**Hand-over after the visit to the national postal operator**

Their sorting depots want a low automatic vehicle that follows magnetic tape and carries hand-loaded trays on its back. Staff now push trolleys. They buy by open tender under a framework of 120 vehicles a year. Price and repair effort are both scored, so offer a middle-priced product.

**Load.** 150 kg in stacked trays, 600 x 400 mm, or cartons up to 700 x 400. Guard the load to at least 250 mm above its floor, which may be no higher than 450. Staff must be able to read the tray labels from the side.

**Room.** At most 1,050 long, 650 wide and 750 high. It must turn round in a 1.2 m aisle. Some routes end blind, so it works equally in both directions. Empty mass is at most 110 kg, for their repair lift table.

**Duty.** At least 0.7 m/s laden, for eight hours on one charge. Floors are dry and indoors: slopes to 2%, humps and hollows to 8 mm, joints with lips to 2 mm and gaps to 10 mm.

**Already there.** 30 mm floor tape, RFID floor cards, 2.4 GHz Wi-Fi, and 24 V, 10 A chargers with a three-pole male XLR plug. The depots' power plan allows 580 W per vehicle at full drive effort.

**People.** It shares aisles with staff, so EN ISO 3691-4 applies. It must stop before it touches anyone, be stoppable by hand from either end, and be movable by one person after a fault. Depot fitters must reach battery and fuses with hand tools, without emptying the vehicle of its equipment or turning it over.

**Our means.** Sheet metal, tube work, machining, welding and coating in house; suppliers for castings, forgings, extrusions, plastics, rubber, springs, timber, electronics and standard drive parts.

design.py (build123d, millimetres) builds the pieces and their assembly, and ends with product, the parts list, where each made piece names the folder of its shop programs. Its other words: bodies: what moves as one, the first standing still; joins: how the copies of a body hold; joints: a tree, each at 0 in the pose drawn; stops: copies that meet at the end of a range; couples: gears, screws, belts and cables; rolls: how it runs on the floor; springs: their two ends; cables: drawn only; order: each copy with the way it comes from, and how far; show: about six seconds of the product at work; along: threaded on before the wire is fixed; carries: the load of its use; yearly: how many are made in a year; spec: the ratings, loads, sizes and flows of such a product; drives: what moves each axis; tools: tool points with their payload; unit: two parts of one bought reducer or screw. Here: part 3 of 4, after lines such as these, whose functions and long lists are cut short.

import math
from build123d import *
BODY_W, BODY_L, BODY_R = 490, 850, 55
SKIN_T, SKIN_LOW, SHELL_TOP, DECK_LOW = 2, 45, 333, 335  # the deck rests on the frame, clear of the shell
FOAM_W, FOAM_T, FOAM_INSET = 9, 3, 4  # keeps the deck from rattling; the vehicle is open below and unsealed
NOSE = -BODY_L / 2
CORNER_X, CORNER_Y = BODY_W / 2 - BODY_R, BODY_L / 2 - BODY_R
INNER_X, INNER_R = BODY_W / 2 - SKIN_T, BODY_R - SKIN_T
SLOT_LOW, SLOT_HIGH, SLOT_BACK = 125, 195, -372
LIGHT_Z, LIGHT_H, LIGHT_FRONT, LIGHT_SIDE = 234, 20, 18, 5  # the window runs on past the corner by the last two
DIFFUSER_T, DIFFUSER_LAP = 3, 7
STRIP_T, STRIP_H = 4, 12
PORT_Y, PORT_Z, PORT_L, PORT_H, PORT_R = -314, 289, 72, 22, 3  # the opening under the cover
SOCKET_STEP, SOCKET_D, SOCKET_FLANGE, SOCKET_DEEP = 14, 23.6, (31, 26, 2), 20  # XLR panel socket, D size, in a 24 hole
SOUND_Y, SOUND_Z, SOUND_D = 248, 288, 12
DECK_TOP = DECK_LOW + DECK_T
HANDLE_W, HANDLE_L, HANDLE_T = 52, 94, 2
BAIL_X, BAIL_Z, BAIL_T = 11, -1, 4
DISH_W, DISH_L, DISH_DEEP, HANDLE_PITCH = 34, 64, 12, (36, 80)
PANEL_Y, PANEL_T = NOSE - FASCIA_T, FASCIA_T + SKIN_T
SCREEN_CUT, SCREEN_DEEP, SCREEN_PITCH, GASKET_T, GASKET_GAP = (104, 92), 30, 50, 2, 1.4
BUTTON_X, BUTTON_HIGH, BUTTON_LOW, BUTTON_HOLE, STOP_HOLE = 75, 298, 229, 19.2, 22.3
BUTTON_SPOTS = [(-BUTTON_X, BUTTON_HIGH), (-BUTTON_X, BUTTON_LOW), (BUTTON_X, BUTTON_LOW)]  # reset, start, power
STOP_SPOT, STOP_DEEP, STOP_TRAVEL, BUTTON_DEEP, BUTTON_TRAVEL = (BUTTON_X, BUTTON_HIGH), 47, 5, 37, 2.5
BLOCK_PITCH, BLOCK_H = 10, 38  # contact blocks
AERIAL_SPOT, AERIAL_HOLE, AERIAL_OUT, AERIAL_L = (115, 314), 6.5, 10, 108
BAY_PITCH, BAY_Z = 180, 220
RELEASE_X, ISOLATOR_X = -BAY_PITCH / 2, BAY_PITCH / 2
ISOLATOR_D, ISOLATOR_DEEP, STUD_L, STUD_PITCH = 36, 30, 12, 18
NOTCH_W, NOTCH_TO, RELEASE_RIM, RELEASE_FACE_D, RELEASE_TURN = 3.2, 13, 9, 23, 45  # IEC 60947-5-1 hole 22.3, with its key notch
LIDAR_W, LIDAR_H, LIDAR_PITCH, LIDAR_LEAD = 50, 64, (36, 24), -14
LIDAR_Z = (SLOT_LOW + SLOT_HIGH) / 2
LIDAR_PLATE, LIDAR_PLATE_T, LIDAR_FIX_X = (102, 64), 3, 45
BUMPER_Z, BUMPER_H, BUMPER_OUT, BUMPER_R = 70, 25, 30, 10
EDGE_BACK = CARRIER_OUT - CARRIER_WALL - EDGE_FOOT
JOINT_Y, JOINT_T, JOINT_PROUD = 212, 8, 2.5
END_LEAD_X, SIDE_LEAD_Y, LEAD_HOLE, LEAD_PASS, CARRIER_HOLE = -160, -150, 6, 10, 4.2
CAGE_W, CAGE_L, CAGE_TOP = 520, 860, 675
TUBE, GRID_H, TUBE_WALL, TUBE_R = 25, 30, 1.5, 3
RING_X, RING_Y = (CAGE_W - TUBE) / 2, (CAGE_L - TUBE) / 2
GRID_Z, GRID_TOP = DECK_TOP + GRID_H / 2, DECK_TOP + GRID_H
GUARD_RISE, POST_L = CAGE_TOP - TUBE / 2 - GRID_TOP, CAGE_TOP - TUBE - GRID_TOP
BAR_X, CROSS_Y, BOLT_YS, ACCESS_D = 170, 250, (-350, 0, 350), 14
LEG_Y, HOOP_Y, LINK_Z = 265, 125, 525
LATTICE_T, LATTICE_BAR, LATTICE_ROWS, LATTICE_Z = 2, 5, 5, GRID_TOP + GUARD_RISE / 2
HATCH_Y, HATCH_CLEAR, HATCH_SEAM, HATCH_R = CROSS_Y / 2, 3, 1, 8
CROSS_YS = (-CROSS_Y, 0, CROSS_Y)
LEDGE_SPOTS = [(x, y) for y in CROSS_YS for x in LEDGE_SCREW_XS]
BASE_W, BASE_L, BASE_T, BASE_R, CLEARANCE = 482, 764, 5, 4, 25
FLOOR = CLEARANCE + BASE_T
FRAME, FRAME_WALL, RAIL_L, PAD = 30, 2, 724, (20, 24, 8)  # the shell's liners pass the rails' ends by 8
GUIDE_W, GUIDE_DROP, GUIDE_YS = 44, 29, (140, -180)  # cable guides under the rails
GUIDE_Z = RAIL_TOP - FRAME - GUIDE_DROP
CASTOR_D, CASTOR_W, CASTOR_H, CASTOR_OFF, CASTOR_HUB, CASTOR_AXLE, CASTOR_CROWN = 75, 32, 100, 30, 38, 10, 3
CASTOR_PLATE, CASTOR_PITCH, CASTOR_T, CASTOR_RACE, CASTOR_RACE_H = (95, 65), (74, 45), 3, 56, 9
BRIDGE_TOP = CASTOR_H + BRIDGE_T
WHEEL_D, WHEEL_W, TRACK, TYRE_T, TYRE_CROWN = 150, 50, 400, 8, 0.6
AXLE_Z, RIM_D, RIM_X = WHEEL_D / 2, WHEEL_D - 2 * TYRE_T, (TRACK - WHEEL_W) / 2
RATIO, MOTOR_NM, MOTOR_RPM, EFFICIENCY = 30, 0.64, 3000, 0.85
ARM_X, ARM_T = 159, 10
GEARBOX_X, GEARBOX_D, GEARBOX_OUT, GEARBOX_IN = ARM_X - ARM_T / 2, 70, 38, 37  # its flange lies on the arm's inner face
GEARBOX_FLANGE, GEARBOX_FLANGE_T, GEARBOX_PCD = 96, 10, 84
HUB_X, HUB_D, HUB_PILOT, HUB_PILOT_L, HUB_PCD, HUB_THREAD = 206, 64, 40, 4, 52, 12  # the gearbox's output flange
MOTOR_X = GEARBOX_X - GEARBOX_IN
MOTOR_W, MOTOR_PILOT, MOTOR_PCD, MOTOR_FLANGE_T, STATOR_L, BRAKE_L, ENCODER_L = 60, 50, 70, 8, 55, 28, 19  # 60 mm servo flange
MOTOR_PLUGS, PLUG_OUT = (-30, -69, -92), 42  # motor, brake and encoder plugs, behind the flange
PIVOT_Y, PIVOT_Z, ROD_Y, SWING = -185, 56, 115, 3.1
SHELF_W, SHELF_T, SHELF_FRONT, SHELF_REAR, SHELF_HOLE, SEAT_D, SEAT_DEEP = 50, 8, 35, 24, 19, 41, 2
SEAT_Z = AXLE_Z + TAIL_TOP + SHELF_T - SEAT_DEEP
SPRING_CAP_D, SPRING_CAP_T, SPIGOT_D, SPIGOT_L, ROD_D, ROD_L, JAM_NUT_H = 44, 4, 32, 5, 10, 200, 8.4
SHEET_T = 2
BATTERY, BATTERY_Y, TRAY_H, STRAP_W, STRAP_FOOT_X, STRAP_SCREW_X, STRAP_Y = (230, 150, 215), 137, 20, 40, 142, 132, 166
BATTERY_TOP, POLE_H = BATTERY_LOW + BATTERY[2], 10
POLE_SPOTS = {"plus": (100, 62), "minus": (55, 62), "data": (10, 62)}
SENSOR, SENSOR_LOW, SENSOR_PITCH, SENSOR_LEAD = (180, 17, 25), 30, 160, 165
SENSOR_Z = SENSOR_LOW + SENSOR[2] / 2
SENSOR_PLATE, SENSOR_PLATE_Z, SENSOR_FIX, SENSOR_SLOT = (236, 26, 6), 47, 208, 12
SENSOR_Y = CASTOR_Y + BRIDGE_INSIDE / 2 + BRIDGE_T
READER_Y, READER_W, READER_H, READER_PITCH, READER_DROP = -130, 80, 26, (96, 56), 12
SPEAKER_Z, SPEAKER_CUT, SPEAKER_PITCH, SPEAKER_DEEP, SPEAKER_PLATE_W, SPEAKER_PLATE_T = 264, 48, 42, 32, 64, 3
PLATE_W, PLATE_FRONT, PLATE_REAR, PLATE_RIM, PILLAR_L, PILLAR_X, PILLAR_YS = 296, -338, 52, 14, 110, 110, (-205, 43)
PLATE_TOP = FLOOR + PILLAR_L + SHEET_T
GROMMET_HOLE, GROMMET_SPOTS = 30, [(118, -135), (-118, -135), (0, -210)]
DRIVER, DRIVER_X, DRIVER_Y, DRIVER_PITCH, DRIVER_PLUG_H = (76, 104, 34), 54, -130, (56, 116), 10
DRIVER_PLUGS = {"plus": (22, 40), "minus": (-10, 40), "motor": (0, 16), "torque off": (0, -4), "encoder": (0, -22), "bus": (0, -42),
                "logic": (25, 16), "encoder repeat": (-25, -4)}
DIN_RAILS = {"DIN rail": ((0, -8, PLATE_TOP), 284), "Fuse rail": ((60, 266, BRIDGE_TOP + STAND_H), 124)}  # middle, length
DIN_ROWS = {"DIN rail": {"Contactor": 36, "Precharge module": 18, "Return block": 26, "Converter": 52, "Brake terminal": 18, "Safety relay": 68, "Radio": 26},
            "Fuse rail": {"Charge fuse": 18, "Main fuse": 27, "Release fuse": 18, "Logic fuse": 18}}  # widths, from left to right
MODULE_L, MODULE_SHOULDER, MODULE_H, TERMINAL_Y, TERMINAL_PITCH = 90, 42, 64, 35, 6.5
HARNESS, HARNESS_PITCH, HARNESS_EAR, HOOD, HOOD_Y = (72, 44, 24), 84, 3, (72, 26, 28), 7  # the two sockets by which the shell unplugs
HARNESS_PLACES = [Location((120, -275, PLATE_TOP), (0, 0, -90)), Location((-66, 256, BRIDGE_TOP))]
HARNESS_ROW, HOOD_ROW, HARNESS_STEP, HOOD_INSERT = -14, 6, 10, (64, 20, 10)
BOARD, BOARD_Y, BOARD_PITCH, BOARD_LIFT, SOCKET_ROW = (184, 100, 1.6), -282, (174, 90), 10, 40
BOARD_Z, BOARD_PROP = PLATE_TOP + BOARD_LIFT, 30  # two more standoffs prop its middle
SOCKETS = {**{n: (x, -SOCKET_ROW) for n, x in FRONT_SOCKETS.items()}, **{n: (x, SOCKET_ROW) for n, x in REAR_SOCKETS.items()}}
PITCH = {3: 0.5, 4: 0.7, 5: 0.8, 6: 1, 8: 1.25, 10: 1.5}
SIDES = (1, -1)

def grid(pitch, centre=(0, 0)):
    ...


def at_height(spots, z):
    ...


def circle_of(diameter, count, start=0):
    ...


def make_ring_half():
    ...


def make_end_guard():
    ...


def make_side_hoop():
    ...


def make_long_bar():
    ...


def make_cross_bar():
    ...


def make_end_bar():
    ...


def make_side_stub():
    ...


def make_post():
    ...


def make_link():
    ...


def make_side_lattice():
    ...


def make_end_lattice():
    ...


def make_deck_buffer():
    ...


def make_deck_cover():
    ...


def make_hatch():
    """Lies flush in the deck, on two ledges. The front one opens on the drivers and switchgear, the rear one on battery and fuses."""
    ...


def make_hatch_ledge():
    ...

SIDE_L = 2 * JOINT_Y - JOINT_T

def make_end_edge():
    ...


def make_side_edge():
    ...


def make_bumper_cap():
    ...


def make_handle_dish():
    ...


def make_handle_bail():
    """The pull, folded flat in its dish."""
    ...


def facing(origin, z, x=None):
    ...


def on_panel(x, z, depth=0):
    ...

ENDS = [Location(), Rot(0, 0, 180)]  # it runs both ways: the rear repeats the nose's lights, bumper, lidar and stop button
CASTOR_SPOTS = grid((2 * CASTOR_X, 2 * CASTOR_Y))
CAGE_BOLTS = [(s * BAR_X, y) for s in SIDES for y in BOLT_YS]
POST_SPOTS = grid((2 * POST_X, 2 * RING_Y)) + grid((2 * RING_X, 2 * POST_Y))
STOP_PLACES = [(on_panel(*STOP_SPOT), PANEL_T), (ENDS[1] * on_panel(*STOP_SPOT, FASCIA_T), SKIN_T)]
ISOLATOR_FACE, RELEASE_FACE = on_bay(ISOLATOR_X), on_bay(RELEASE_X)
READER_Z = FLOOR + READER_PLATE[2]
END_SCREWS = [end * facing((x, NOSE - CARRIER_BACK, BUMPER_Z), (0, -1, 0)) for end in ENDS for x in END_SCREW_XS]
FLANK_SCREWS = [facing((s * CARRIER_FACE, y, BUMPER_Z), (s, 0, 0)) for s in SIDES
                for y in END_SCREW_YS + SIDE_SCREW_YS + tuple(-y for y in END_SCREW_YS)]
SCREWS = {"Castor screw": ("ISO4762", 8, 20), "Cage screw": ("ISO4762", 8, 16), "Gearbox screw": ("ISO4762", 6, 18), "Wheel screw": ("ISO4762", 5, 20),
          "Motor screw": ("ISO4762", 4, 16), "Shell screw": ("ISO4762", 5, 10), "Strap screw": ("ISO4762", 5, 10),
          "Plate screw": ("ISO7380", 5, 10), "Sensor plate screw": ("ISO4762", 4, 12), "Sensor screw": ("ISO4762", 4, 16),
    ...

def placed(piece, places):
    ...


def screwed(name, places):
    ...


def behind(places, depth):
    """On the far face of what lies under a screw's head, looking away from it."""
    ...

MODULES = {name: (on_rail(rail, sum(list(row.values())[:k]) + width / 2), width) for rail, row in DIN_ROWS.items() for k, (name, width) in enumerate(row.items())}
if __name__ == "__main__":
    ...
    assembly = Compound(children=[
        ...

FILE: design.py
        *screwed("Carrier screw", END_SCREWS + FLANK_SCREWS),  # Carrier screw
        *placed(make_end_edge(), [end * Pos(0, 0, BUMPER_Z) for end in ENDS]),  # End edge
        *placed(make_side_edge(), [end * Pos(BODY_W / 2, 0, BUMPER_Z) for end in ENDS]),  # Side edge
        *placed(make_bumper_cap(), [end * facing((BODY_W / 2, s * JOINT_Y + JOINT_T / 2, BUMPER_Z), (0, -1, 0)) for end in ENDS for s in SIDES]),  # Bumper cap
        Location((0, 0, SHELL_TOP)) * make_deck_buffer(),  # Deck buffer-1
        Location((0, 0, DECK_LOW)) * make_deck_cover(),  # Deck cover-1
        *placed(make_hatch_ledge(), [(0, y, DECK_LOW - SHEET_T) for y in CROSS_YS]),  # Hatch ledge
        *screwed("Ledge screw", behind(at_height(LEDGE_SPOTS, DECK_LOW), SHEET_T)),  # Ledge screw
        *placed(make_hatch(), [(0, s * HATCH_Y, DECK_LOW) for s in SIDES]),  # Hatch
        *placed(make_handle_dish(), [(0, s * HATCH_Y, DECK_TOP) for s in SIDES]),  # Handle dish
        *placed(make_handle_bail(), [(0, s * HATCH_Y, DECK_TOP + BAIL_Z) for s in SIDES]),  # Handle bail
        *screwed("Handle screw", [(x, y, DECK_TOP + HANDLE_T) for s in SIDES for x, y in grid(HANDLE_PITCH, (0, s * HATCH_Y))]),  # Handle screw
        *placed(make_ring_half(), [end * Pos(0, 0, GRID_Z) for end in ENDS]),  # Ring half
        *placed(make_long_bar(), [(s * BAR_X, 0, GRID_Z) for s in SIDES]),  # Long bar
        *placed(make_cross_bar(), [(0, y, GRID_Z) for y in CROSS_YS]),  # Cross bar
        *placed(make_end_bar(), [(0, -s * (RING_Y + CROSS_Y) / 2, GRID_Z) for s in SIDES]),  # End bar
        *placed(make_side_stub(), [(s * (RING_X + BAR_X) / 2, 0, GRID_Z) for s in SIDES]),  # Side stub
        *placed(make_post(), at_height(POST_SPOTS, GRID_TOP + POST_L / 2)),  # Post
        *placed(make_end_guard(), [end * Pos(0, 0, GRID_TOP) for end in ENDS]),  # End guard
        *placed(make_side_hoop(), [(s * RING_X, 0, GRID_TOP) for s in SIDES]),  # Side hoop
        *placed(make_link(), at_height(grid((2 * RING_X, LEG_Y + HOOP_Y)), LINK_Z)),  # Link
        *placed(make_side_lattice(), [facing((s * (RING_X - TUBE / 2), 0, LATTICE_Z), (-s, 0, 0)) for s in SIDES]),  # Side lattice
        *placed(make_end_lattice(), [facing((0, -s * (RING_Y - TUBE / 2), LATTICE_Z), (0, s, 0)) for s in SIDES]),  # End lattice
        *screwed("Cage screw", at_height(CAGE_BOLTS, DECK_TOP + TUBE_WALL)),  # Cage screw
    ])


# ---------------------------------------------------------------- pieces

ORANGE, FRAME_GREY, STEEL, SHEET, ZINC = "#ee8440 paint", "dark grey paint", "mild steel S235", "steel DC01", "zinc steel"


def made(material, finish, *names, **more):
    return {name: {"folder": name.lower().replace(" ", "_"), "material": material, "finish": finish, **more} for name in names}


def bought(unit, material, finish, grams, **more):
    return {"bought": unit, "material": material, "finish": finish, "grams": grams, **more}


def thread(male, d, start, end, spot=(0, 0), pitch=None):
    return {"male": male, "d": d, "pitch": pitch or PITCH[d], "from": [*spot, start], "to": [*spot, end]}


MOTOR = "brushless servo motor 24 V 200 W 3000 rpm 0.64 N m, 60 mm flange, with 24 V spring brake and 2500-line encoder"
GEARBOX = "planetary wheel gearbox size 64, two stages, 30:1, 40 N m rated, 64 N m peak, output flange on taper roller bearings for 3 kN"
WHEEL = "AGV drive wheel 150 x 50, polyurethane cast on aluminium, 300 kg, flange-mounted"
CASTOR = "swivel castor, top plate 95 x 65, 75 x 32 crowned polyurethane on ball bearings, 130 kg"
SCREEN = "touchscreen panel 24 V 3 W, RS-485"
BUTTON = "panel push button 19 mm, flush, momentary, 5 A, ring lit 24 V"
POWER_BUTTON = "panel push button 19 mm, flush, latching, 5 A, ring lit 24 V"
STOP = "emergency stop button 22 mm, 40 mm low head, twist release, 3 NC"
ISOLATOR = "rotary battery isolator switch 100 A 48 V DC, panel mount with two keys against turning, detent at on and off"
AERIAL = "hinged whip antenna 2.4 GHz on an SMA bulkhead"
RELEASE = "rotary brake release switch for a 22 mm hole, hold to release with spring return, 1 NO and 1 NC contact, 6 A"
CONNECTOR = "latching multipole connector with terminals, 2 power poles 70 A and 36 signal poles 5 A"
HANDLE = "flush spring-back pull handle 94 x 52"

PIECES = {
    **made(STEEL, FRAME_GREY, "Base plate", "Castor bridge", "Upright", "Top rail", "Cross rail", "Cage pad", "Rod foot", "Cable guide", "Speaker plate", "Pivot bracket",
           "Bumper backing", "Fuse stand"),
    **made(STEEL, ZINC, "Swing arm", "Arm boss", "Spring shelf", "Spring cap", "Battery strap"),
    **made("steel C45", "blackened steel", "Pivot pin"),
    **made("acetal (POM)", "black plastic", "Reader plate"),
    **made("spring steel", "blackened steel", "Wheel spring"),
    **made("rubber NR", "black rubber", "Droop buffer", "Bump buffer"),
    **made("rubber EPDM", "black rubber", "Bumper cap", "Port cover", "Battery cushion"),
    **made("foam", "black rubber", "Strap pad"),
    **made("aluminium 5052-H32", "aluminium", "Sensor plate"),
    **made("galvanised steel DX51D", ZINC, "Electrical plate", "Battery tray", "Screen stirrup", "Hatch ledge"),
    **made("FR4", "green", "Control board"),
    **made(SHEET, ORANGE, "Side lattice", "End lattice", "Skin", "Slot liner", "Bay liner", "Bay cheek", "Top flange", "Socket bracket"),

    **made(STEEL, ORANGE, "Shell lug", "Lidar plate", "Guard hoop", "Ring half", "Long bar", "Cross bar", "End bar", "Side stub", "Post", "End guard", "Side hoop", "Link"),
    **made("acrylic", "#aab6f0 plastic", "Diffuser"),
    **made("acrylic", "#0b0c0d plastic", "Fascia"),
    **made("aluminium 6063-T6", "aluminium", "End carrier", "Side carrier"),
    **made("aluminium 5052-H32", "#1c1a1a paint", "Deck cover", "Hatch"),
    **{name: {"bought": f"{kind} M{d}x{length}"} for name, (kind, d, length) in SCREWS.items()},
    "Castor nut": {"bought": "ISO7040 M8"}, "Jam nut": {"bought": "ISO4032 M10"}, "Preload nut": {"bought": "ISO7040 M10"},
    "Small clinch nut": {"bought": "CLINCH M3"}, "Large clinch nut": {"bought": "CLINCH M4"}, "Slot washer": {"bought": "ISO7089 M4"},
    "Spring rod": {"bought": f"ROD M{ROD_D}x{ROD_L}"},
    "Castor plate": bought(CASTOR, ZINC, ZINC, 205), "Castor fork": bought(CASTOR, ZINC, ZINC, 280), "Castor wheel": bought(CASTOR, "rubber", "grey", 150),
    "Pin circlip": bought("shaft circlip DIN 471 12 x 1, groove 11.5 x 1.1", "spring steel", "blackened spring steel", 0.5),
    "Pivot bush": bought("flanged plain bush 12 x 14 x 12, flange 20, plastic", "filled pa6 with solid lubricant", "dark grey plastic", 0.94),
    "Wheel rim": bought(WHEEL, "aluminium", "aluminium", 690), "Tyre": bought(WHEEL, "TPU", "#d9541e plastic", 210),
    "Gearbox housing": bought(GEARBOX, "steel", "aluminium", 1000, threads=[thread(False, 6, 0, -GEARBOX_FLANGE_T, spot) for spot in circle_of(GEARBOX_PCD, 4)]
                              + [thread(False, 4, -GEARBOX_IN, 10 - GEARBOX_IN, spot) for spot in circle_of(MOTOR_PCD, 4, 45)]),
    "Gearbox output": bought(GEARBOX, "steel", "bright steel", 700,
                             threads=[thread(False, 5, HUB_X - GEARBOX_X, HUB_X - GEARBOX_X - HUB_THREAD, spot) for spot in circle_of(HUB_PCD, 8)]),
    "Gearbox input": bought(GEARBOX, "steel", "bright steel", 200),
    "Motor stator": bought(MOTOR, "aluminium", "black paint", 650), "Motor rotor": bought(MOTOR, "steel", "bright steel", 320),
    "Motor brake": bought(MOTOR, "steel", "dark grey paint", 340), "Motor encoder": bought(MOTOR, "aluminium", "black paint", 90),
    "Tape sensor": bought("slim magnetic tape sensor, 16 points, 24 V 1 W, RS-485", "aluminium", "blue paint", 140),
    "Card reader": bought("RFID floor card reader 24 V 1.5 W, RS-485", "ABS", "black plastic", 220),
    "Speaker": bought("voice loudspeaker 52 mm, 8 ohm, 3 W", ZINC, "black paint", 106),
    "Battery": bought("LiFePO4 battery pack 25.6 V 50 Ah, 60 A, with protection board, thermistor and RS-485 charge gauge", "ABS", "#27508f plastic", 11000),
    "Plate pillar": bought(f"male-female hexagon pillar M5 x {PILLAR_L} + {BASE_T}, 8 across flats, steel", "steel", ZINC, 47,
                           threads=[thread(True, 5, 0, -BASE_T), thread(False, 5, PILLAR_L, PILLAR_L - 10)]),
    "Board standoff": bought("male-female hexagon standoff M3 x 10 + 6, 5.5 across flats, brass", "brass", "brass", 2.2,
                             threads=[thread(True, 3, 0, -6), thread(False, 3, BOARD_LIFT, BOARD_LIFT - 6)]),
    "Grommet": bought("rubber grommet for a 30 mm hole, 30 x 24, 2 mm panel", "rubber", "black rubber", 4.2, flexible=True),
    "Lead grommet": bought("soft lead-through ring, groove 6 x 2, bore 3.5", "rubber", "black rubber", 0.2),
    "Motor driver": bought("servo driver 24 V, 15 A, 35 A peak, CAN, with settable input power limit, two-channel safe torque off, separate logic supply 24 V 2 W and encoder repeat output",
                           "aluminium", "black paint", 380),
    **{rail: bought(f"top-hat DIN rail 35 x 7.5, {length} long", ZINC, ZINC, round(0.32 * length)) for rail, (_, length) in DIN_RAILS.items()},
    "Main fuse": bought("clip-on DIN fuse holder with 40 A fuse", "PA6", "light grey plastic", 110),
    "Charge fuse": bought("clip-on DIN fuse holder with 15 A fuse", "PA6", "light grey plastic", 60),
    "Logic fuse": bought("clip-on DIN fuse holder with 6 A fuse", "PA6", "light grey plastic", 60),
    "Release fuse": bought("clip-on DIN fuse holder with 2 A fuse", "PA6", "light grey plastic", 60),
    "End clamp": bought("clip-on DIN rail end clamp", "PA6", "grey plastic", 7),
    "Isolator body": bought(ISOLATOR, "PA6", "black plastic", 85, threads=[thread(True, ISOLATOR_D, 0, -14, pitch=1.5)]),
    "Isolator knob": bought(ISOLATOR, "PA6", "#a8222b plastic", 12),
    "Isolator nut": bought(ISOLATOR, "PA6", "black plastic", 4, threads=[thread(False, ISOLATOR_D, 0, -6, pitch=1.5)]),
    "Release body": bought(RELEASE, "pa6", "black plastic", 12, threads=[thread(True, 22, -2, -13, pitch=1.5)]),
    "Release handle": bought(RELEASE, "pa6", "black plastic", 7), "Release contacts": bought(RELEASE, "pa6", "grey plastic", 28),
    "Release nut": bought(RELEASE, "pa6", "grey plastic", 4, threads=[thread(False, 22, 0, -6, pitch=1.5)]),
    "Harness socket": bought(CONNECTOR, "PA6", "grey plastic", 130), "Harness plug": bought(CONNECTOR, "PA6", "grey plastic", 90),
    "Contactor": bought("clip-on DIN contactor 63 A DC with mirror contact, coil 24 V DC 4 W with suppressor", "PA6", "light grey plastic", 240),
    "Precharge module": bought("clip-on DIN precharge relay 24 V with 10 ohm resistor", "PA6", "light grey plastic", 80),
    "Brake terminal": bought("clip-on DIN diode terminal block, two inputs and a common return, 3 A, with coil suppressor", "PA6", "grey plastic", 50),
    "Return block": bought("clip-on DIN distribution terminal block 80 A", "PA6", "blue plastic", 80),
    "Converter": bought("clip-on DIN DC-DC converter 18-36 V to 24 V 60 W, remote on-off input", "PC", "dark grey plastic", 220),
    "Safety relay": bought("clip-on DIN configurable safety relay 24 V 5 W, 20 inputs, two encoder inputs that monitor speed and direction, "
                           "four two-channel outputs, four signal outputs, monitored manual reset, contactor feedback", "PA6", "yellow plastic", 380),
    "Radio": bought("clip-on DIN Wi-Fi serial bridge 24 V 2 W", "PC", "dark grey plastic", 90),
    "Charge socket": bought("XLR charge socket, 3 poles, female, without latch, 16 A", "PA6", "black plastic", 14),
    "Light strip": bought("RGB LED strip 24 V 1.5 W in a clear PVC sleeve", "PVC", "white plastic", 6),
    "Screen case": bought(SCREEN, "ABS", "#474f55 plastic", 260, threads=[thread(False, 4, -SCREEN_DEEP, 8 - SCREEN_DEEP, (0, s * SCREEN_PITCH / 2)) for s in SIDES]),
    "Screen gasket": bought(SCREEN, "foam", "black rubber", 0.6), "Screen glass": bought(SCREEN, "glass", "#b9c2ee plastic", 16),
    "Screen power pilot": bought(SCREEN, "PC", "#4be39a plastic", 0.03), "Screen status pilot": bought(SCREEN, "PC", "#f0d9a0 plastic", 0.03),
    "Button body": bought(BUTTON, "stainless steel 304", "stainless steel", 21, threads=[thread(True, 19, 0, -16, pitch=1)]),
    "Button face": bought(BUTTON, "stainless steel 304", "stainless steel", 2.5),
    "Button nut": bought(BUTTON, "nickel brass", "nickel", 4.2, threads=[thread(False, 19, 0, -3, pitch=1)]),
    "Amber ring": bought(BUTTON, "PC", "#ffab5e plastic", 0.3), "Green ring": bought(BUTTON, "PC", "#35e596 plastic", 0.3),
    "Power button body": bought(POWER_BUTTON, "stainless steel 304", "stainless steel", 21, threads=[thread(True, 19, 0, -16, pitch=1)]),
    "Power button face": bought(POWER_BUTTON, "stainless steel 304", "stainless steel", 2.5),
    "Power button nut": bought(POWER_BUTTON, "nickel brass", "nickel", 4.2, threads=[thread(False, 19, 0, -3, pitch=1)]),
    "Blue ring": bought(POWER_BUTTON, "PC", "#2479f2 plastic", 0.3),
    "Stop body": bought(STOP, "pa6", "black plastic", 14, threads=[thread(True, 22, -0.5, -13, pitch=1.5)]),
    "Stop head": bought(STOP, "pa6", "#a8222b plastic", 14), "Stop contacts": bought(STOP, "pa6", "grey plastic", 39),
    "Stop nut": bought(STOP, "pa6", "grey plastic", 4, threads=[thread(False, 22, 0, -6, pitch=1.5)]),
    "Aerial": bought(AERIAL, "ABS", "black plastic", 14, threads=[thread(True, 6.35, 0, -12, pitch=0.7)]),
    "Aerial nut": bought(AERIAL, "brass", "brass", 0.5, threads=[thread(False, 6.35, 0, -2, pitch=0.7)]),
    "Lidar": bought("2D obstacle lidar 24 V 3 W, four field sets chosen by two inputs, slow and stop zone outputs, closed while clear", "PC", "#0d0e10 plastic", 160,
                    threads=[{"male": False, "d": 3, "pitch": PITCH[3], "from": [x, 0, z], "to": [x, -7, z]} for x, z in grid(LIDAR_PITCH)]),
    "End edge": bought("rubber safety sensing edge 25 x 26, 915 long, with lead", "rubber EPDM", "black rubber", 490),
    "Side edge": bought(f"rubber safety sensing edge 25 x 26, {SIDE_L} long, with lead", "rubber EPDM", "black rubber", 225),
    "Deck buffer": bought(f"self-adhesive EPDM foam tape {FOAM_W} x {FOAM_T}", "foam", "black rubber", 10),
    "Handle dish": bought(HANDLE, "stainless steel 304", "stainless steel", 75), "Handle bail": bought(HANDLE, "stainless steel 304", "stainless steel", 14),
}


# ---------------------------------------------------------------- bodies, joints and joins

def copies(name, *numbers):
    return [f"{name}-{n}" for n in numbers]


def every(name, count):
    return copies(name, *range(1, count + 1))


def share(k, *names, each=1):
    """The copies that belong to the k-th of several like groups."""
    return [f"{name}-{k * each + n + 1}" for name in names for n in range(each)]


def joined(how, firsts, seconds):
    """Copy by copy, or one to all."""
    return [[a, b, how] for a, b in zip(firsts * (len(seconds) if len(firsts) == 1 else 1), seconds)]


DRIVES = list(enumerate(zip(("left", "right"), SIDES)))
CASTORS = list(enumerate(zip(("rear left", "front left", "rear right", "front right"), CASTOR_SPOTS)))

# On a level floor the arms stand at 0: they rise over a swell and drop into a dip, 10 at the wheel each way.
BODIES, JOINTS = {"chassis": ["Base plate-1"]}, []
for k, (hand, s) in DRIVES:
    BODIES[f"{hand} arm"] = (share(k, "Swing arm", "Arm boss", "Spring shelf", "Gearbox housing", "Motor stator", "Motor brake", "Motor encoder")
                             + share(k, "Pivot bush", each=2) + share(k, "Gearbox screw", "Motor screw", each=4))
    BODIES[f"{hand} wheel"] = share(k, "Wheel rim", "Tyre", "Gearbox output") + share(k, "Wheel screw", each=8)
    BODIES[f"{hand} rotor"] = share(k, "Motor rotor", "Gearbox input")
    JOINTS += [{"name": f"{hand} suspension", "type": "hinge", "on": "chassis", "moves": f"{hand} arm", "at": [s * ARM_X, PIVOT_Y, PIVOT_Z], "axis": [1, 0, 0], "range": [-SWING, SWING]},
               {"name": f"{hand} wheel", "type": "hinge", "on": f"{hand} arm", "moves": f"{hand} wheel", "at": [s * TRACK / 2, 0, AXLE_Z], "axis": [1, 0, 0]},
               {"name": f"{hand} rotor", "type": "hinge", "on": f"{hand} arm", "moves": f"{hand} rotor", "at": [s * MOTOR_X, 0, AXLE_Z], "axis": [1, 0, 0]}]
for k, (corner, (x, y)) in CASTORS:
    BODIES[f"{corner} fork"], BODIES[f"{corner} castor"] = share(k, "Castor fork"), share(k, "Castor wheel")
    JOINTS += [{"name": f"{corner} swivel", "type": "hinge", "on": "chassis", "moves": f"{corner} fork", "at": [x, y, CASTOR_H - CASTOR_RACE_H], "axis": [0, 0, 1]},
               {"name": f"{corner} castor", "type": "hinge", "on": f"{corner} fork", "moves": f"{corner} castor", "at": [x, y + CASTOR_OFF, CASTOR_D / 2], "axis": [1, 0, 0]}]
BUTTONS = {"reset": ["Button body-1", "Button face-1", "Amber ring-1"], "start": ["Button body-2", "Button face-2", "Green ring-1"],
           "power": ["Power button body-1", "Power button face-1", "Blue ring-1"]}
for (name, (body, face, _)), spot in zip(BUTTONS.items(), BUTTON_SPOTS):
    BODIES[f"{name} face"] = [face]
    JOINTS += [{"name": f"{name} button", "type": "slide", "on": "chassis", "moves": f"{name} face", "at": list(on_panel(*spot).position), "axis": [0, 1, 0],
                "range": [0, BUTTON_TRAVEL], **({"holds_by": [face, body]} if name == "power" else {})}]
for k, (end, s) in enumerate(zip(("front", "rear"), SIDES)):
    BODIES[f"{end} stop head"] = share(k, "Stop head")
    JOINTS += [{"name": f"{end} stop", "type": "slide", "on": "chassis", "moves": f"{end} stop head", "at": list(STOP_PLACES[k][0].position), "axis": [0, s, 0],
                "range": [0, STOP_TRAVEL], "holds_by": share(k, "Stop head", "Stop body")}]  # it latches in and is twisted free; the twist is left out
    BODIES[f"{end} hatch"] = share(1 - k, "Hatch", "Handle dish") + share(1 - k, "Handle screw", each=4)
    BODIES[f"{end} pull"] = share(1 - k, "Handle bail")
    JOINTS += [{"name": f"{end} hatch", "type": "slide", "on": "chassis", "moves": f"{end} hatch", "at": [0, -s * HATCH_Y, DECK_LOW], "axis": [0, 0, 1],
                "range": [0, 2 * GRID_H], "loose": True},
               {"name": f"{end} handle", "type": "hinge", "on": f"{end} hatch", "moves": f"{end} pull", "at": [BAIL_X, -s * HATCH_Y, DECK_TOP + BAIL_Z], "axis": [0, 1, 0],
                "range": [0, 90], "holds_by": "hand"}]
for name, place, knob, turn, hold in (("isolator", ISOLATOR_FACE, "Isolator knob-1", 90, ["Isolator knob-1", "Isolator body-1"]),
                                      ("brake release", RELEASE_FACE, "Release handle-1", RELEASE_TURN, "hand")):  # the release springs back when let go
    BODIES[f"{name} knob"] = [knob]
    JOINTS += [{"name": name, "type": "hinge", "on": "chassis", "moves": f"{name} knob", "at": list(place.position), "axis": [0, 1, 0], "range": [0, turn], "holds_by": hold}]

RAILS = every("Top rail", 2)
SKIN_NUTS, BOARD_NUTS = every("Small clinch nut", 24), copies("Small clinch nut", *range(25, 31))
LINER_NUTS, BAY_NUTS, PLATE_NUTS = share(0, "Large clinch nut", each=2), share(1, "Large clinch nut", each=2), copies("Large clinch nut", *range(5, 17))
RAIL_ROWS = {f"{rail}-1": [f"End clamp-{2 * k + 1}", *share(0, *row), f"End clamp-{2 * k + 2}"] for k, (rail, row) in enumerate(DIN_ROWS.items())}
JOINS = [
    # Chassis and arms: MIG fillet welds
    *joined("weld", ["Base plate-1"], every("Castor bridge", 2) + every("Rod foot", 2) + every("Pivot bracket", 2)),
    *joined("weld", copies("Castor bridge", 2, 1, 2, 1), every("Upright", 4)),
    *joined("weld", every("Castor bridge", 2), every("Bumper backing", 2)), ["Castor bridge-2", "Fuse stand-1", "weld"],
    *[join for k, rail in enumerate(RAILS) for join in joined("weld", [rail], share(k, "Upright", each=2) + every("Cross rail", 2) + share(k, "Cage pad", each=3))],
    *joined("weld", copies("Top rail", 1, 1, 2, 2), every("Cable guide", 4)), ["Top rail-1", "Speaker plate-1", "weld"],
    *joined("weld", every("Swing arm", 2), every("Arm boss", 2)), *joined("weld", every("Swing arm", 2), every("Spring shelf", 2)),
    # Shell and lidar guard: TIG, stitched inside and ground flush outside
    *joined("weld", ["Skin-1"], ["Slot liner-1", "Bay liner-1", *every("Bay cheek", 2), "Top flange-1", "Socket bracket-1", *every("Shell lug", 8)]),
    *joined("weld", ["Bay liner-1"], every("Bay cheek", 2)), *joined("press", ["Bay liner-1"], BAY_NUTS),
    *joined("press", ["Skin-1"], SKIN_NUTS), *joined("press", ["Slot liner-1"], LINER_NUTS), *joined("press", ["Electrical plate-1"], BOARD_NUTS + PLATE_NUTS),
    *joined("weld", copies("Lidar plate", 1, 1, 2, 2), every("Guard hoop", 4)),
    # Cage: MIG, ground flush
    ["Ring half-1", "Ring half-2", "weld"],
    *[join for k in (0, 1) for join in (
        *joined("weld", share(k, "Ring half"), every("Long bar", 2) + every("Side hoop", 2) + every("Side stub", 2) + share(k, "End bar", "End guard")),
        *joined("weld", share(k, "Ring half"), copies("Post", *range(2 - k, 9, 2))),
        *joined("weld", share(k, "End guard"), copies("Post", *range(2 - k, 9, 2)) + copies("Link", 2 - k, 4 - k)),
        *joined("weld", share(k, "Long bar"), every("Cross bar", 3) + share(k, "Side stub")),
        *joined("weld", share(k, "End bar"), copies("Cross bar", 1 + 2 * k)),
        *joined("weld", share(k, "Side lattice"), share(k, "Side hoop") + copies("Post", 5 + 2 * k, 6 + 2 * k) + every("End guard", 2)),
        *joined("weld", share(k, "End lattice"), share(k, "End guard") + copies("Post", 2 - k, 4 - k)),
        *joined("weld", share(k, "Side hoop"), share(k, "Link", each=2)))],
    # Drives
    *joined("press", copies("Arm boss", 1, 1, 2, 2), every("Pivot bush", 4)),
    *joined("snap", every("Pin circlip", 4), copies("Pivot pin", 1, 1, 2, 2)),
    *joined("press", every("Spring rod", 2) * 2, every("Droop buffer", 2) + every("Bump buffer", 2)),
    # Trim and electrics
    *joined("glue", ["Skin-1"], every("Diffuser", 4)), *joined("glue", every("Diffuser", 4), every("Light strip", 4)),  # clear polyurethane glue, lit face outward
    *joined("glue", ["Screen case-1"], ["Screen glass-1", "Screen gasket-1"]), *joined("press", ["Screen case-1"], ["Screen power pilot-1", *every("Screen status pilot", 2)]),
    *[[body, ring, "press"] for body, _, ring in BUTTONS.values()],
    ["Fascia-1", "Skin-1", "glue"], ["Deck buffer-1", "Top flange-1", "glue"], ["Port cover-1", "Skin-1", "snap"],
    *joined("snap", every("End edge", 2) + every("Side edge", 2), every("End carrier", 2) + every("Side carrier", 2)),
    *joined("glue", copies("Side edge", 1, 1, 2, 2), every("Bumper cap", 4)),
    *joined("glue", ["Battery tray-1"], every("Battery cushion", 2)), *joined("glue", ["Battery-1"], every("Strap pad", 2)),
    *joined("snap", every("Grommet", 7), ["Electrical plate-1"] * 3 + every("Cable guide", 4)), *joined("snap", every("Lead grommet", 4), ["Skin-1"] * 4),
    *[[device, rail, "clamp"] for rail, row in RAIL_ROWS.items() for device in row],  # each by its own spring clip, which is left undrawn
]


# ---------------------------------------------------------------- order of assembly

ABOVE, BELOW, AHEAD, BEHIND, LEFT, RIGHT = [0, 0, 1], [0, 0, -1], [0, -1, 0], [0, 1, 0], [1, 0, 0], [-1, 0, 0]


def put(names, way=None, travel=40):
    return {"put": [names] if isinstance(names, str) else names, **({"from": way, "travel": travel} if way else {})}


def slip_in(names, *moves):
    return {"put": [names] if isinstance(names, str) else names, "path": list(moves)}


def group(name, *steps):
    return {"group": name, "steps": list(steps)}


def drive_steps(k, hand, s):
    out, back = [s, 0, 0], [-s, 0, 0]
    return [
        group(f"{hand} drive", put(share(k, "Swing arm")), put(share(k, "Arm boss"), out), put(share(k, "Spring shelf"), ABOVE, 60),
              put(f"Pivot bush-{2 * k + 1}", LEFT), put(f"Pivot bush-{2 * k + 2}", RIGHT),
              put(share(k, "Gearbox housing", "Gearbox output", "Gearbox input"), back, 80), put(share(k, "Gearbox screw", each=4), out, 70),
              put(share(k, "Wheel rim", "Tyre"), out, 60), put(share(k, "Wheel screw", each=8), out),
              put(share(k, "Motor stator", "Motor rotor", "Motor brake", "Motor encoder"), back), put(share(k, "Motor screw", each=4), back, 120)),
        put(share(k, "Jam nut"), ABOVE), put(share(k, "Droop buffer"), ABOVE),
        slip_in(f"@{hand} drive", [0, 0, 120], [s * 260, 0, 0]),
        put(share(k, "Pivot pin"), out, 130),
        slip_in(f"Pin circlip-{2 * k + 1}", [15, 0, 0], [0, 0, 300]), slip_in(f"Pin circlip-{2 * k + 2}", [-15, 0, 0], [0, 0, 300]),
        # The spring goes in free on its rod, with the nut at the rod's top. The rod is screwed down through the shelf into its foot and locked; then the nut is run down.
        group(f"{hand} spring", put(share(k, "Spring rod")), put(share(k, "Preload nut"), ABOVE, 80), put(share(k, "Spring cap"), BELOW, ROD_L),
              put(share(k, "Bump buffer"), BELOW, ROD_L), put(share(k, "Wheel spring"), BELOW, ROD_L)),
        slip_in(f"@{hand} spring", [0, 0, SEAT_Z + SEAT_DEEP + 1 - FLOOR], [s * 130, 0, 0])]


def rail_group(name, rail):
    return group(name, put(rail), *[put(device, RIGHT, 300) for device in RAIL_ROWS[rail]])


ORDER = [
    put("Base plate-1"), put(every("Pivot bracket", 2), ABOVE), put(every("Castor bridge", 2), ABOVE),
    put("Bumper backing-1", AHEAD), put("Bumper backing-2", BEHIND), put("Fuse stand-1", ABOVE), put(every("Upright", 4), ABOVE, 60), put(RAILS, ABOVE),
    put(every("Cross rail", 2), ABOVE), put(every("Cage pad", 6), ABOVE), put(every("Rod foot", 2), ABOVE), put("Speaker plate-1", LEFT, 80),
    *[slip_in(share(k, "Cable guide", each=2), [0, 0, -10], [s * 120, 0, 0]) for k, s in enumerate(SIDES)], put(copies("Grommet", *range(4, 8)), AHEAD, 20),
    *[put(share(k, "Castor plate", "Castor fork", "Castor wheel"), BELOW, 110) for k in range(4)],
    put(every("Castor screw", 16), ABOVE, 260), put(every("Castor nut", 16), BELOW, 110),
    *[step for k, (hand, s) in DRIVES for step in drive_steps(k, hand, s)],
    *[step for k, way in enumerate((AHEAD, BEHIND)) for step in (
        put(share(k, "Sensor plate"), way), put(share(k, "Slot washer", each=2), way), put(share(k, "Sensor plate screw", each=2), way),
        put(share(k, "Tape sensor"), way), put(share(k, "Sensor screw", each=2), way))],
    put("Reader plate-1", ABOVE, 320), put(every("Reader plate screw", 4), ABOVE, 320), put("Card reader-1", ABOVE, 320), put(every("Reader screw", 4), ABOVE, 320),
    put("Speaker-1", LEFT, 100), put(every("Speaker screw", 4), LEFT, 80),
    put("Battery tray-1", ABOVE, 320), put(every("Battery cushion", 2), ABOVE, 320), put(every("Plate pillar", 4), ABOVE, 320),
    rail_group("fuses", "Fuse rail-1"), slip_in("@fuses", [0, 0, 10], [0, 200, 0]), put(copies("Rail screw", 3, 4), ABOVE, 260),
    put("Harness socket-2", ABOVE, 260), put(copies("Harness screw", 3, 4), ABOVE, 260),
    rail_group("switchgear", "DIN rail-1"),
    group("electrics", put("Electrical plate-1"), put(BOARD_NUTS + PLATE_NUTS, BELOW), put(every("Grommet", 3), ABOVE),
          put(every("Motor driver", 2), ABOVE), put(every("Driver screw", 8), ABOVE, 60),
          put("@switchgear", ABOVE), put(every("Rail screw", 2), ABOVE, 80), put("Harness socket-1", ABOVE), put(every("Harness screw", 2), ABOVE),
          put(every("Board standoff", 6), ABOVE), put("Control board-1", ABOVE), put(every("Board screw", 6), ABOVE)),
    slip_in("@electrics", [0, 0, 12], [0, -450, 0]), put(every("Plate screw", 4), ABOVE, 220),
    *[group(f"{end} lidar", put(share(k, "Lidar plate")), put(share(k, "Guard hoop", each=2), [0, -s, 0]), put(share(k, "Lidar"), ABOVE, 80),
            put(share(k, "Lidar screw", each=4), [0, s, 0])) for k, (end, s) in enumerate(zip(("front", "rear"), SIDES))],
    group("shell", put("Skin-1"), slip_in("Slot liner-1", [0, 70, 0], [0, 0, -170]), put("Socket bracket-1", ABOVE, 100),
          put("Bay liner-1", ABOVE, 220), put(every("Bay cheek", 2), ABOVE, 220),
          put(every("Shell lug", 8), BELOW), put("Top flange-1", ABOVE),
          put(SKIN_NUTS[:4] + LINER_NUTS, BEHIND, 20), put(SKIN_NUTS[4:8] + BAY_NUTS, AHEAD, 20), put(SKIN_NUTS[8:16], RIGHT, 20), put(SKIN_NUTS[16:], LEFT, 20),
          *[put(name, way, 20) for name, way in zip(every("Lead grommet", 4), (AHEAD, LEFT, BEHIND, RIGHT))],
          *[slip_in(share(k, name), [-10 * x, -60 * y, 0], [-30 * x, 0, 0], [0, 0, 130]) for name in ("Diffuser", "Light strip")
            for k, (x, y) in enumerate([(1, -1), (-1, -1), (-1, 1), (1, 1)])],
          slip_in("Charge socket-1", [-30, 0, 0], [0, 0, 80]), slip_in(every("Socket screw", 2), [-30, 0, 0], [0, 0, 80]), put("Port cover-1", LEFT),
          put("Fascia-1", AHEAD), put(["Screen case-1", "Screen gasket-1", "Screen glass-1", "Screen power pilot-1", *every("Screen status pilot", 2)], AHEAD),
          slip_in("Screen stirrup-1", [0, 60, 0], [0, 0, 140]), slip_in(every("Stirrup screw", 2), [0, 30, 0], [0, 0, 120]),
          *[put(parts, AHEAD, 50) for parts in BUTTONS.values()], slip_in([*every("Button nut", 2), "Power button nut-1"], [0, 60, 0], [0, 0, 130]),
          *[step for k, s in enumerate(SIDES) for step in (
              put(share(k, "Stop body", "Stop head"), [0, -s, 0], 80), slip_in(share(k, "Stop nut"), [0, s * 45, 0], [0, 0, 110]),
              slip_in(share(k, "Stop contacts"), [0, s * 30, 0], [0, 0, 110]))],
          put(["Release body-1", "Release handle-1"], BEHIND, 80), slip_in("Release nut-1", [0, -45, 0], [0, 0, 145]), slip_in("Release contacts-1", [0, -30, 0], [0, 0, 145]),
          put(["Isolator body-1", "Isolator knob-1"], BEHIND, 100), slip_in("Isolator nut-1", [0, -50, 0], [0, 0, 145]),
          put("Aerial-1", AHEAD), slip_in("Aerial nut-1", [0, 40, 0], [0, 0, 40]),
          put("@front lidar", AHEAD, 80), put(share(0, "Guard screw", each=2), AHEAD, 80), put("@rear lidar", BEHIND, 80), put(share(1, "Guard screw", each=2), BEHIND, 80)),
    # With cage and deck off, the two plugs and eight screws free the shell while the vehicle stands on the floor
    put("@shell", ABOVE, 320), put(every("Shell screw", 8), ABOVE, 320),
    slip_in("Harness plug-1", [0, 0, 20], [0, 60, 0], [0, 0, 170]), put("Harness plug-2", ABOVE, 220),
    put("End carrier-1", AHEAD, 230), put("End carrier-2", BEHIND, 230), put("Side carrier-1", LEFT), put("Side carrier-2", RIGHT),
    put(share(0, "Carrier screw", each=4), AHEAD), put(share(1, "Carrier screw", each=4), BEHIND),
    put(share(1, "Carrier screw", each=8), LEFT), put(share(2, "Carrier screw", each=8), RIGHT),
    put("End edge-1", AHEAD, 240), put("End edge-2", BEHIND, 240), put("Side edge-1", LEFT), put("Side edge-2", RIGHT),
    put(copies("Bumper cap", 1, 2), LEFT), put(copies("Bumper cap", 3, 4), RIGHT),
    group("deck", put("Deck cover-1"), put(every("Hatch ledge", 3), BELOW), put(every("Ledge screw", 9), BELOW)), put("Deck buffer-1", ABOVE), put("@deck", ABOVE),
    group("cage", put("Ring half-1"), put("Ring half-2", BEHIND), put(every("Long bar", 2), ABOVE), put(every("Cross bar", 3), ABOVE),
          put(every("End bar", 2) + every("Side stub", 2), ABOVE), put(every("Post", 8), ABOVE), put(every("End guard", 2), ABOVE, 320),
          put(every("Side hoop", 2), ABOVE, 320), put(copies("Link", 1, 2), LEFT), put(copies("Link", 3, 4), RIGHT),
          put(every("Side lattice", 2) + every("End lattice", 2), ABOVE, 320)),
    put("@cage", ABOVE), put(every("Cage screw", 6), ABOVE, 350),
    # The battery goes in through the rear hatch, as it does in service
    put("Battery-1", ABOVE, CAGE_TOP), put(every("Strap pad", 2), ABOVE, CAGE_TOP), put("Battery strap-1", ABOVE, CAGE_TOP), put(every("Strap screw", 4), ABOVE, CAGE_TOP),
    *[step for k, end in enumerate(("rear", "front")) for step in (
        group(f"{end} hatch", put(share(k, "Hatch")), put(share(k, "Handle dish", "Handle bail"), ABOVE), put(share(k, "Handle screw", each=4), ABOVE)),
        put(f"@{end} hatch", ABOVE, 350))],
]


# ---------------------------------------------------------------- cables
# Each ends in a plug or ferrule, and is tied to its neighbours and to the guides; plugs and ties are left undrawn

def cable(d, colour, *corners, start="chassis"):
    """Straight runs between the corners, bent to a little over three diameters."""
    corners = [Vector(c) for c in corners]
    ways = [(b - a).normalized() for a, b in zip(corners, corners[1:])]
    stations = [(corners[0], ways[0])]
    for corner, before, after in zip(corners[1:], ways, ways[1:]):
        back = 3.3 * d * math.tan(math.radians(before.get_angle(after)) / 2)
        stations += [(corner - before * back, before), (corner + after * back, after)]
    stations.append((corners[-1], ways[-1]))
    return {"d": d, "finish": f"{colour} rubber",
            "through": [[start if n < 2 else "chassis", [round(v, 1) for v in spot], [round(v, 3) for v in way]] for n, (spot, way) in enumerate(stations)]}


def terminal(name, row, place=0):
    """On a rail device's shoulder: row -1 is the front one."""
    return tuple(MODULES[name][0].position + (place * TERMINAL_PITCH, row * TERMINAL_Y, MODULE_SHOULDER))


def harness(end, place):
    """A terminal of the front (0) or rear (1) harness socket."""
    return tuple((HARNESS_PLACES[end] * Pos(place * HARNESS_STEP, HARNESS_ROW, HARNESS[2])).position)


def hood(end, row, place):
    """Where a lead of the shell enters the front (0) or rear (1) plug."""
    return tuple((HARNESS_PLACES[end] * Pos(place * HARNESS_STEP, HOOD_Y + row * HOOD_ROW, HARNESS[2] + HOOD[2])).position)


def socket(name):
    return SOCKETS[name][0], BOARD_Y + SOCKETS[name][1], BOARD_Z + BOARD[2]


def driver_plug(side, name):
    return side * DRIVER_X + DRIVER_PLUGS[name][0], DRIVER_Y + DRIVER_PLUGS[name][1], PLATE_TOP + DRIVER[2] + DRIVER_PLUG_H


def battery_pole(name):
    return POLE_SPOTS[name][0], BATTERY_Y + POLE_SPOTS[name][1], BATTERY_TOP + POLE_H


def down_to(end, height, *via):
    """Along one height, past the points in plan, and down onto a terminal."""
    return [*at_height(via, height), (*end[:2], height), end]


def arch(start, end, height, *via):
    return [start, (*start[:2], height), *down_to(end, height, *via)]


def motor_cable(hand, s, d, colour, plug, grommet, level, end, height):
    """From the motor toward the arm's pivot, where it hardly moves, and up through a grommet."""
    x, rise = s * (MOTOR_X + plug), (s * (GROMMET_SPOTS[0][0] + grommet[0]), GROMMET_SPOTS[0][1] + grommet[1])
    return cable(d, colour, (x, -PLUG_OUT, AXLE_Z), (x, level, AXLE_Z), (*rise, AXLE_Z), *down_to(end, height, rise), start=f"{hand} arm")


def guided(side, y, lift, way=-1):
    """Straight through a guide's grommet, so far above its middle; way is the run's direction along y."""
    return [(side * BAR_X, y + way * reach, GUIDE_Z + lift) for reach in (-18, 18)]


def from_rear(d, colour, lead, side, lift, guides, end, *via):
    """Level from the lead's last point in plan, inside the rear upright, and clear of the battery through one or both guides under a top rail."""
    z = GUIDE_Z + lift
    return cable(d, colour, *[p if len(p) == 3 else (*p, z) for p in lead], (side * (BAR_X - FRAME), SOUND_Y - FRAME, z),
                 *[p for y in GUIDE_YS[:guides] for p in guided(side, y, lift)], *down_to(end, z, *via))


def rising(start, *via):
    return [start, start[:2], *via]


def lamp_start(sx, sy):
    inside = (INNER_R - DIFFUSER_T - STRIP_T) * math.sqrt(0.5)
    return [(sx * (CORNER_X + reach), sy * (CORNER_Y + reach), LIGHT_Z) for reach in (inside, -10)]


def panel_lead(spot, depth, stub):
    return [(spot[0], PANEL_Y + depth, spot[1]), (spot[0], PANEL_Y + depth + stub, spot[1])]


def release_lead(side, height):
    """From the top (1) or bottom (-1) of the brake release's contact block, to that height."""
    x = -RELEASE_X + BLOCK_PITCH / 2
    return [(x, BAY_TERMINAL_Y, BAY_Z + side * BLOCK_H / 2), (x, BAY_TERMINAL_Y, height)]


def stop_lead(end, block, lift, stub):
    """From the back of the front (0) or rear (1) stop button's contacts; blocks -1 and 0 are the safety relay's, block 1 the brake release's."""
    return [tuple((STOP_PLACES[end][0] * Pos(block * BLOCK_PITCH, lift, -STOP_DEEP - reach)).position) for reach in (0, stub)]


def end_lead(s, x, y, z, *turns):
    """The start of a lead at the nose (1), or of its like at the rear (-1)."""
    return [(s * px, s * py, pz) for px, py, pz in ((x, y, z), *turns)]


def lidar_lead(s, height):
    return end_lead(s, 0, SLOT_BACK - LIDAR_PLATE_T, LIDAR_Z + LIDAR_LEAD, (0, RISER_Y, LIDAR_Z + LIDAR_LEAD), (0, RISER_Y, height))


def edge_lead(s, height):
    return end_lead(s, END_LEAD_X, NOSE - EDGE_BACK, BUMPER_Z, *[(END_LEAD_X, y, z) for y, z in ((-400, BUMPER_Z), (-400, OVER_BRIDGE), (RISER_Y, OVER_BRIDGE), (RISER_Y, height))])


def flank_lead(s, height):
    """Along the skin and round the outside of the upright, so that it lifts off with the shell."""
    return end_lead(s, BODY_W / 2 + EDGE_BACK, SIDE_LEAD_Y, BUMPER_Z, (FLANK_X, SIDE_LEAD_Y, BUMPER_Z), (FLANK_X, SIDE_LEAD_Y, height), (FLANK_X, -335, height))


def tape_lead(s, x):
    """From the sensor's end, and up round the end of the bumper's backing."""
    return end_lead(s, SENSOR[0] / 2, -SENSOR_MIDDLE, SENSOR_Z, *[(SENSOR_LEAD, -SENSOR_MIDDLE, z) for z in (SENSOR_Z, OVER_BRIDGE)], (x, RISER_Y, OVER_BRIDGE))


def to_plug(d, colour, lead, end, row, place, height, gather):
    """A lead of the shell joins the others at y = gather, and runs along y to its place on the plug."""
    entry = hood(end, row, place)
    return cable(d, colour, *lead, *down_to(entry, height, (entry[0], gather)))


SENSOR_MIDDLE, OVER_BRIDGE = SENSOR_Y + SENSOR_PLATE[2] + SENSOR[1] / 2, (BRIDGE_TOP + SLOT_LOW - SKIN_T) / 2
RISER_Y, FLANK_X, BAY_TERMINAL_Y, STUD_Y, RELAY = -354, 226, 342, -SLOT_BACK - ISOLATOR_DEEP - STUD_L, "Safety relay"
SOCKET_BACK = INNER_X - SOCKET_STEP - SKIN_T - SOCKET_DEEP

# Supply rails
#   Battery, 25.6 V, 60 A: 40 A fuse, the isolator in the rear bay, then the drive, logic and release branches; 6 mm2. Its gauge reports to the board, which parks the vehicle at 10%.
#   Drives, 25.6 V, 20 A, as each driver is set to draw at most 250 W: contactor to each driver, back through the return block; 4 mm2. The precharge module fills the drivers first.
#   Logic: 6 A fuse, 1 mm2, then 24 V, 2.5 A from the converter, which the blue button latches on: control board (0.9 A), safety relay with contactor and brakes (1 A)
#   and the drivers' logic inputs (0.2 A), so that the encoders and the CAN bus stay alive while the contactor is open. The board makes 5 V (1 A) and 3.3 V.
#   Brake release, 0.6 A through a 2 A fuse behind the isolator. Charge, 10 A through a 15 A fuse ahead of it, so a charger frees the brakes of a flat vehicle too; 1.5 mm2.
# Stop circuit: the board can ask for a run or withhold it, but can neither reset a stop nor blind a lidar
#   Into the safety relay: both stop buttons (two channels each), the four sensing edges, the charge socket's third pole, the release switch's NC contact
#   and the contactor's mirror contact, which all wait for the amber reset button, wired to the relay itself; both lidars' stop zones; the board's watchdog line.
#   Out of it, each on its own two channels: the drivers' torque-off inputs, the brake coils' plus (0.3 A each, through the brake terminal), precharge and contactor.
#   A stop zone takes off the torque and sets the brakes only, for as long as it is in force and not clear.
#   Direction: the board asks by two lines (forward, reverse, both to turn on the spot) and the relay checks this against both drivers' encoder repeats. It mutes the
#   trailing lidar only while the wheels stand or turn the way that was asked, so a vehicle at a wall can drive off; a wheel that turns the wrong way trips it.
#   Fields: by floor card, or to retry at a lip, the board asks for one on two more lines; the relay passes it to the lidars' select inputs, and trips above that field's speed.
#   Ahead of the bumper they reach 750 (0.79 m/s, stops in 430, or 690 from a dip; also with both lines open), 245 and narrow for bends (0.4 m/s, 140) and 45 to dock or turn (0.1 m/s, 20).
# Brake release: fuse, the spring-return switch's NO contact, the third NC contact of the rear and then of the front stop button, the brake terminal's other input,
#   the coils, and back by the terminal's own lead to the return block. The wheels roll only while the knob is held, with the drives off;
#   letting go, either stop button or the isolator sets the brakes.
# Loads and inputs
#   Each motor (11 A, 32 A peak in its windings) and encoder (5 V): its own driver; the drivers hang on the board's CAN sockets.
#   Screen, tape sensors, card reader and radio: 24 V and RS-485 from the board. Start, the lidars' slow zones and the relay's state: its optocoupled inputs.
#   Corner lights and the start and reset rings: the board's sink outputs. Loudspeaker: its amplifier.
#   The watchdog and the four request lines: the board's 24 V source outputs, into the relay's IEC 61131-2 inputs.
#   The antenna is passive, on the radio's coaxial lead. There is no fan.
CABLES = [
    # Battery and fuses
    cable(5, "red", *arch(battery_pole("plus"), terminal("Main fuse", 1), 287, (112, 301))),
    cable(5, "black", *arch(battery_pole("minus"), terminal("Return block", 1, 1), 287)),
    cable(3.5, "grey", *arch(battery_pole("data"), socket("battery"), 292)),
    cable(3, "red", *arch(terminal("Main fuse", 1, 1), terminal("Charge fuse", 1, 1), 250)),
    cable(5, "red", *arch(terminal("Main fuse", -1), harness(1, 1), 262, (35, 218), (-25, 222))),
    cable(5, "red", *arch(harness(1, 2), terminal("Logic fuse", -1, -0.5), 253)),
    cable(2.5, "red", *arch(terminal("Logic fuse", -1, 0.5), terminal("Release fuse", -1, 1), 246)),
    cable(2.5, "red", *arch(terminal("Release fuse", 1), harness(1, 3), 246, (35, 310), (0, 300))),
    from_rear(5, "red", [*rising(harness(1, 0)), (110, 220)], 1, 8, 1, terminal("Contactor", 1, 1.5), (BAR_X, 80)),
    from_rear(2.5, "red", rising(terminal("Logic fuse", 1), (45, 312), (125, 312)), 1, -7, 1, terminal("Converter", 1, -1), (BAR_X, 60), (110, 45), (40, 45)),
    from_rear(3, "red", rising(terminal("Charge fuse", -1)), 1, 2, 2, harness(0, -2)),
    # Switchgear
    cable(3, "black", *arch(terminal("Return block", -1), harness(0, -3), 252)),
    *[cable(2.5, "red", *arch(terminal("Contactor", row, -1), terminal("Precharge module", row, 0.5), 203)) for row in SIDES],
    cable(2.5, "black", *arch(terminal("Return block", 1, -1), terminal("Converter", 1, 1), 204)),
    cable(2.5, "black", *arch(terminal("Brake terminal", 1, 0.3), terminal("Return block", 1), 216, (0, 38), (40, 38))),
    cable(3.5, "grey", *arch(terminal("Converter", 1, -3), terminal(RELAY, 1, 2), 204, (-26, 60))),
    cable(3, "yellow", *arch(terminal(RELAY, 1, 3), terminal("Brake terminal", 1, -0.5), 204)),
    cable(3, "yellow", *arch(terminal(RELAY, 1, 1), terminal("Precharge module", 1, -0.5), 222, (-35, 12), (55, 12))),
    cable(3.5, "yellow", *arch(terminal(RELAY, 1), terminal("Contactor", 1), 228, (-42, 6), (82, 6))),
    cable(4, "grey", *arch(terminal("Converter", -1, 1), socket("supply"), 246)),
    cable(4, "grey", *arch(terminal(RELAY, -1, 0), socket("safety"), 240)),
    cable(4, "grey", *arch(terminal(RELAY, -1, -2), socket("request"), 228)),
    cable(4, "grey", *arch(terminal("Radio", -1, 1), socket("radio"), 246)),
    # Drives
    *[lead for k, (hand, s) in DRIVES for lead in (
        cable(4, "red", *arch(terminal("Contactor", -1, 1.5 - 1.5 * k), driver_plug(s, "plus"), 216 + 6 * k)),
        cable(4, "black", *arch(terminal("Return block", -1, s), driver_plug(s, "minus"), 209)),
        cable(3.5, "yellow", *arch(terminal(RELAY, -1, 3 + s), driver_plug(s, "torque off"), 234 - 6 * k, *[(-30, -125)][:k])),
        cable(3, "grey", *arch(terminal("Converter", -1, 3 * s), driver_plug(s, "logic"), 228)),
        cable(4, "green", *arch(terminal(RELAY, -1, 3 - 4 * k), driver_plug(s, "encoder repeat"), 216 - 10 * k)),
        motor_cable(hand, s, 7, "orange", MOTOR_PLUGS[0], (3, 5), -75, driver_plug(s, "motor"), 216),
        motor_cable(hand, s, 4, "black", MOTOR_PLUGS[1], (-6, 1), -85, terminal("Brake terminal", -1, s), 240 + 12 * k),
        motor_cable(hand, s, 5, "green", MOTOR_PLUGS[2], (1, -7), -112, driver_plug(s, "encoder"), 208),
        cable(4, "purple", *arch(driver_plug(s, "bus"), socket(f"{hand} driver"), 204)))],
    # Sensors, loudspeaker and antenna; the coaxial lead unscrews from the antenna's bulkhead
    cable(4, "grey", (0, READER_Y - READER_W / 2, READER_Z + 8), (*GROMMET_SPOTS[2], READER_Z + 8), *down_to(socket("reader"), 190, GROMMET_SPOTS[2])),
    cable(4, "grey", *tape_lead(1, 60), *down_to(socket("front tape"), 190, (60, RISER_Y))),
    from_rear(4, "grey", [*tape_lead(-1, 130), (-130, -RISER_Y)], -1, -4.5, 2, socket("rear tape")),
    from_rear(3, "grey", [(BAR_X + FRAME / 2 + SPEAKER_PLATE_T - SPEAKER_DEEP, SOUND_Y), (BAR_X - FRAME, SOUND_Y)], 1, -2.5, 2, socket("speaker")),
    cable(2.5, "black", *panel_lead(AERIAL_SPOT, 12, 45), (135, -330, GUIDE_Z + 8), (135, -265, GUIDE_Z + 8), *guided(1, GUIDE_YS[1], 8, 1),
          *down_to(terminal("Radio", -1, -1), GUIDE_Z + 8)),
    # From the harness sockets
    cable(6, "grey", *arch(harness(0, 2), socket("front harness"), 198)),
    cable(7, "yellow", *arch(harness(0, 0), terminal(RELAY, -1, -3), 284)),
    cable(3.5, "blue", *arch(harness(0, -1), terminal("Converter", -1, -1), 258)),
    from_rear(6, "yellow", rising(harness(1, -1)), -1, 7, 1, terminal(RELAY, 1, -3), (-BAR_X, 75)),
    from_rear(5, "grey", rising(harness(1, -2)), -1, 0.5, 2, socket("rear harness")),
    from_rear(3, "red", rising(harness(1, -3)), -1, -8.5, 2, harness(0, 3), (-110, -305)),
    cable(2.5, "red", *arch(harness(0, 1), terminal("Brake terminal", 1, 1), 298, (-12, -230))),
    # The shell's leads to the front plug
    to_plug(4, "black", lidar_lead(1, 214), 0, -1, 3, 214, -338),
    to_plug(3, "yellow", edge_lead(1, 222), 0, -1, 2, 222, -338),
    to_plug(3.5, "grey", panel_lead(BUTTON_SPOTS[1], BUTTON_DEEP, 26), 0, -1, 1, BUTTON_LOW, -338),
    to_plug(4, "grey", panel_lead((-28, 236), SCREEN_DEEP, 33), 0, -1, 0, 236, -338),
    to_plug(3, "white", lamp_start(-1, -1), 0, -1, -1, 246, -338),
    to_plug(3.5, "grey", panel_lead(BUTTON_SPOTS[0], BUTTON_DEEP, 26), 0, -1, -2, 254, -338),
    to_plug(3, "yellow", flank_lead(1, 214), 0, 1, 3, 214, -335),
    to_plug(3.5, "blue", panel_lead(BUTTON_SPOTS[2], BUTTON_DEEP, 26), 0, 1, 2, 222, -356),
    to_plug(3, "white", lamp_start(1, -1), 0, 1, 1, LIGHT_Z, -345),
    to_plug(7, "black", [(SOCKET_BACK, PORT_Y, PORT_Z), (SOCKET_BACK - 19, PORT_Y, PORT_Z), (176, -352, 268)], 0, 1, 0, 246, -352),
    to_plug(5, "yellow", stop_lead(0, 0, -7, 22), 0, 1, -1, 258, -350),
    to_plug(3.5, "red", stop_lead(0, 1, 7, 22), 0, 1, -2, 266, -350),
    # The shell's leads to the rear plug
    *[cable(5, "red", (-ISOLATOR_X + s * STUD_PITCH / 2, STUD_Y, BAY_Z), *down_to(hood(1, 1, s - 2), BAY_Z)) for s in SIDES],
    to_plug(3, "yellow", flank_lead(-1, 180), 1, 1, 0, 180, 322),
    to_plug(3, "white", [*lamp_start(-1, 1), (-135, 335, 192)], 1, 1, -2, 192, 318),
    to_plug(3, "white", [*lamp_start(1, 1), (140, 356, 248)], 1, -1, 1, 248, 335),
    to_plug(5, "yellow", stop_lead(1, 0, -7, 26), 1, -1, -1, 256, 325),
    to_plug(4, "red", release_lead(-1, 184), 1, 1, 1, 190, 315),
    cable(2.5, "red", *release_lead(1, STOP_SPOT[1] + 7), *stop_lead(1, 1, 7, 26)[::-1]),
    to_plug(2.5, "red", stop_lead(1, 1, -7, 26), 1, -1, -2, 264, 325),
    to_plug(3, "yellow", edge_lead(-1, 186), 1, 1, 2, 182, 335),
    to_plug(4, "black", lidar_lead(-1, 176), 1, 1, 3, 174, 330),
]

PAYLOAD_KG = 150
WHEEL_NM = round(MOTOR_NM * RATIO * EFFICIENCY)
SWIVELS = [f"{corner} swivel" for _, (corner, _) in CASTORS]
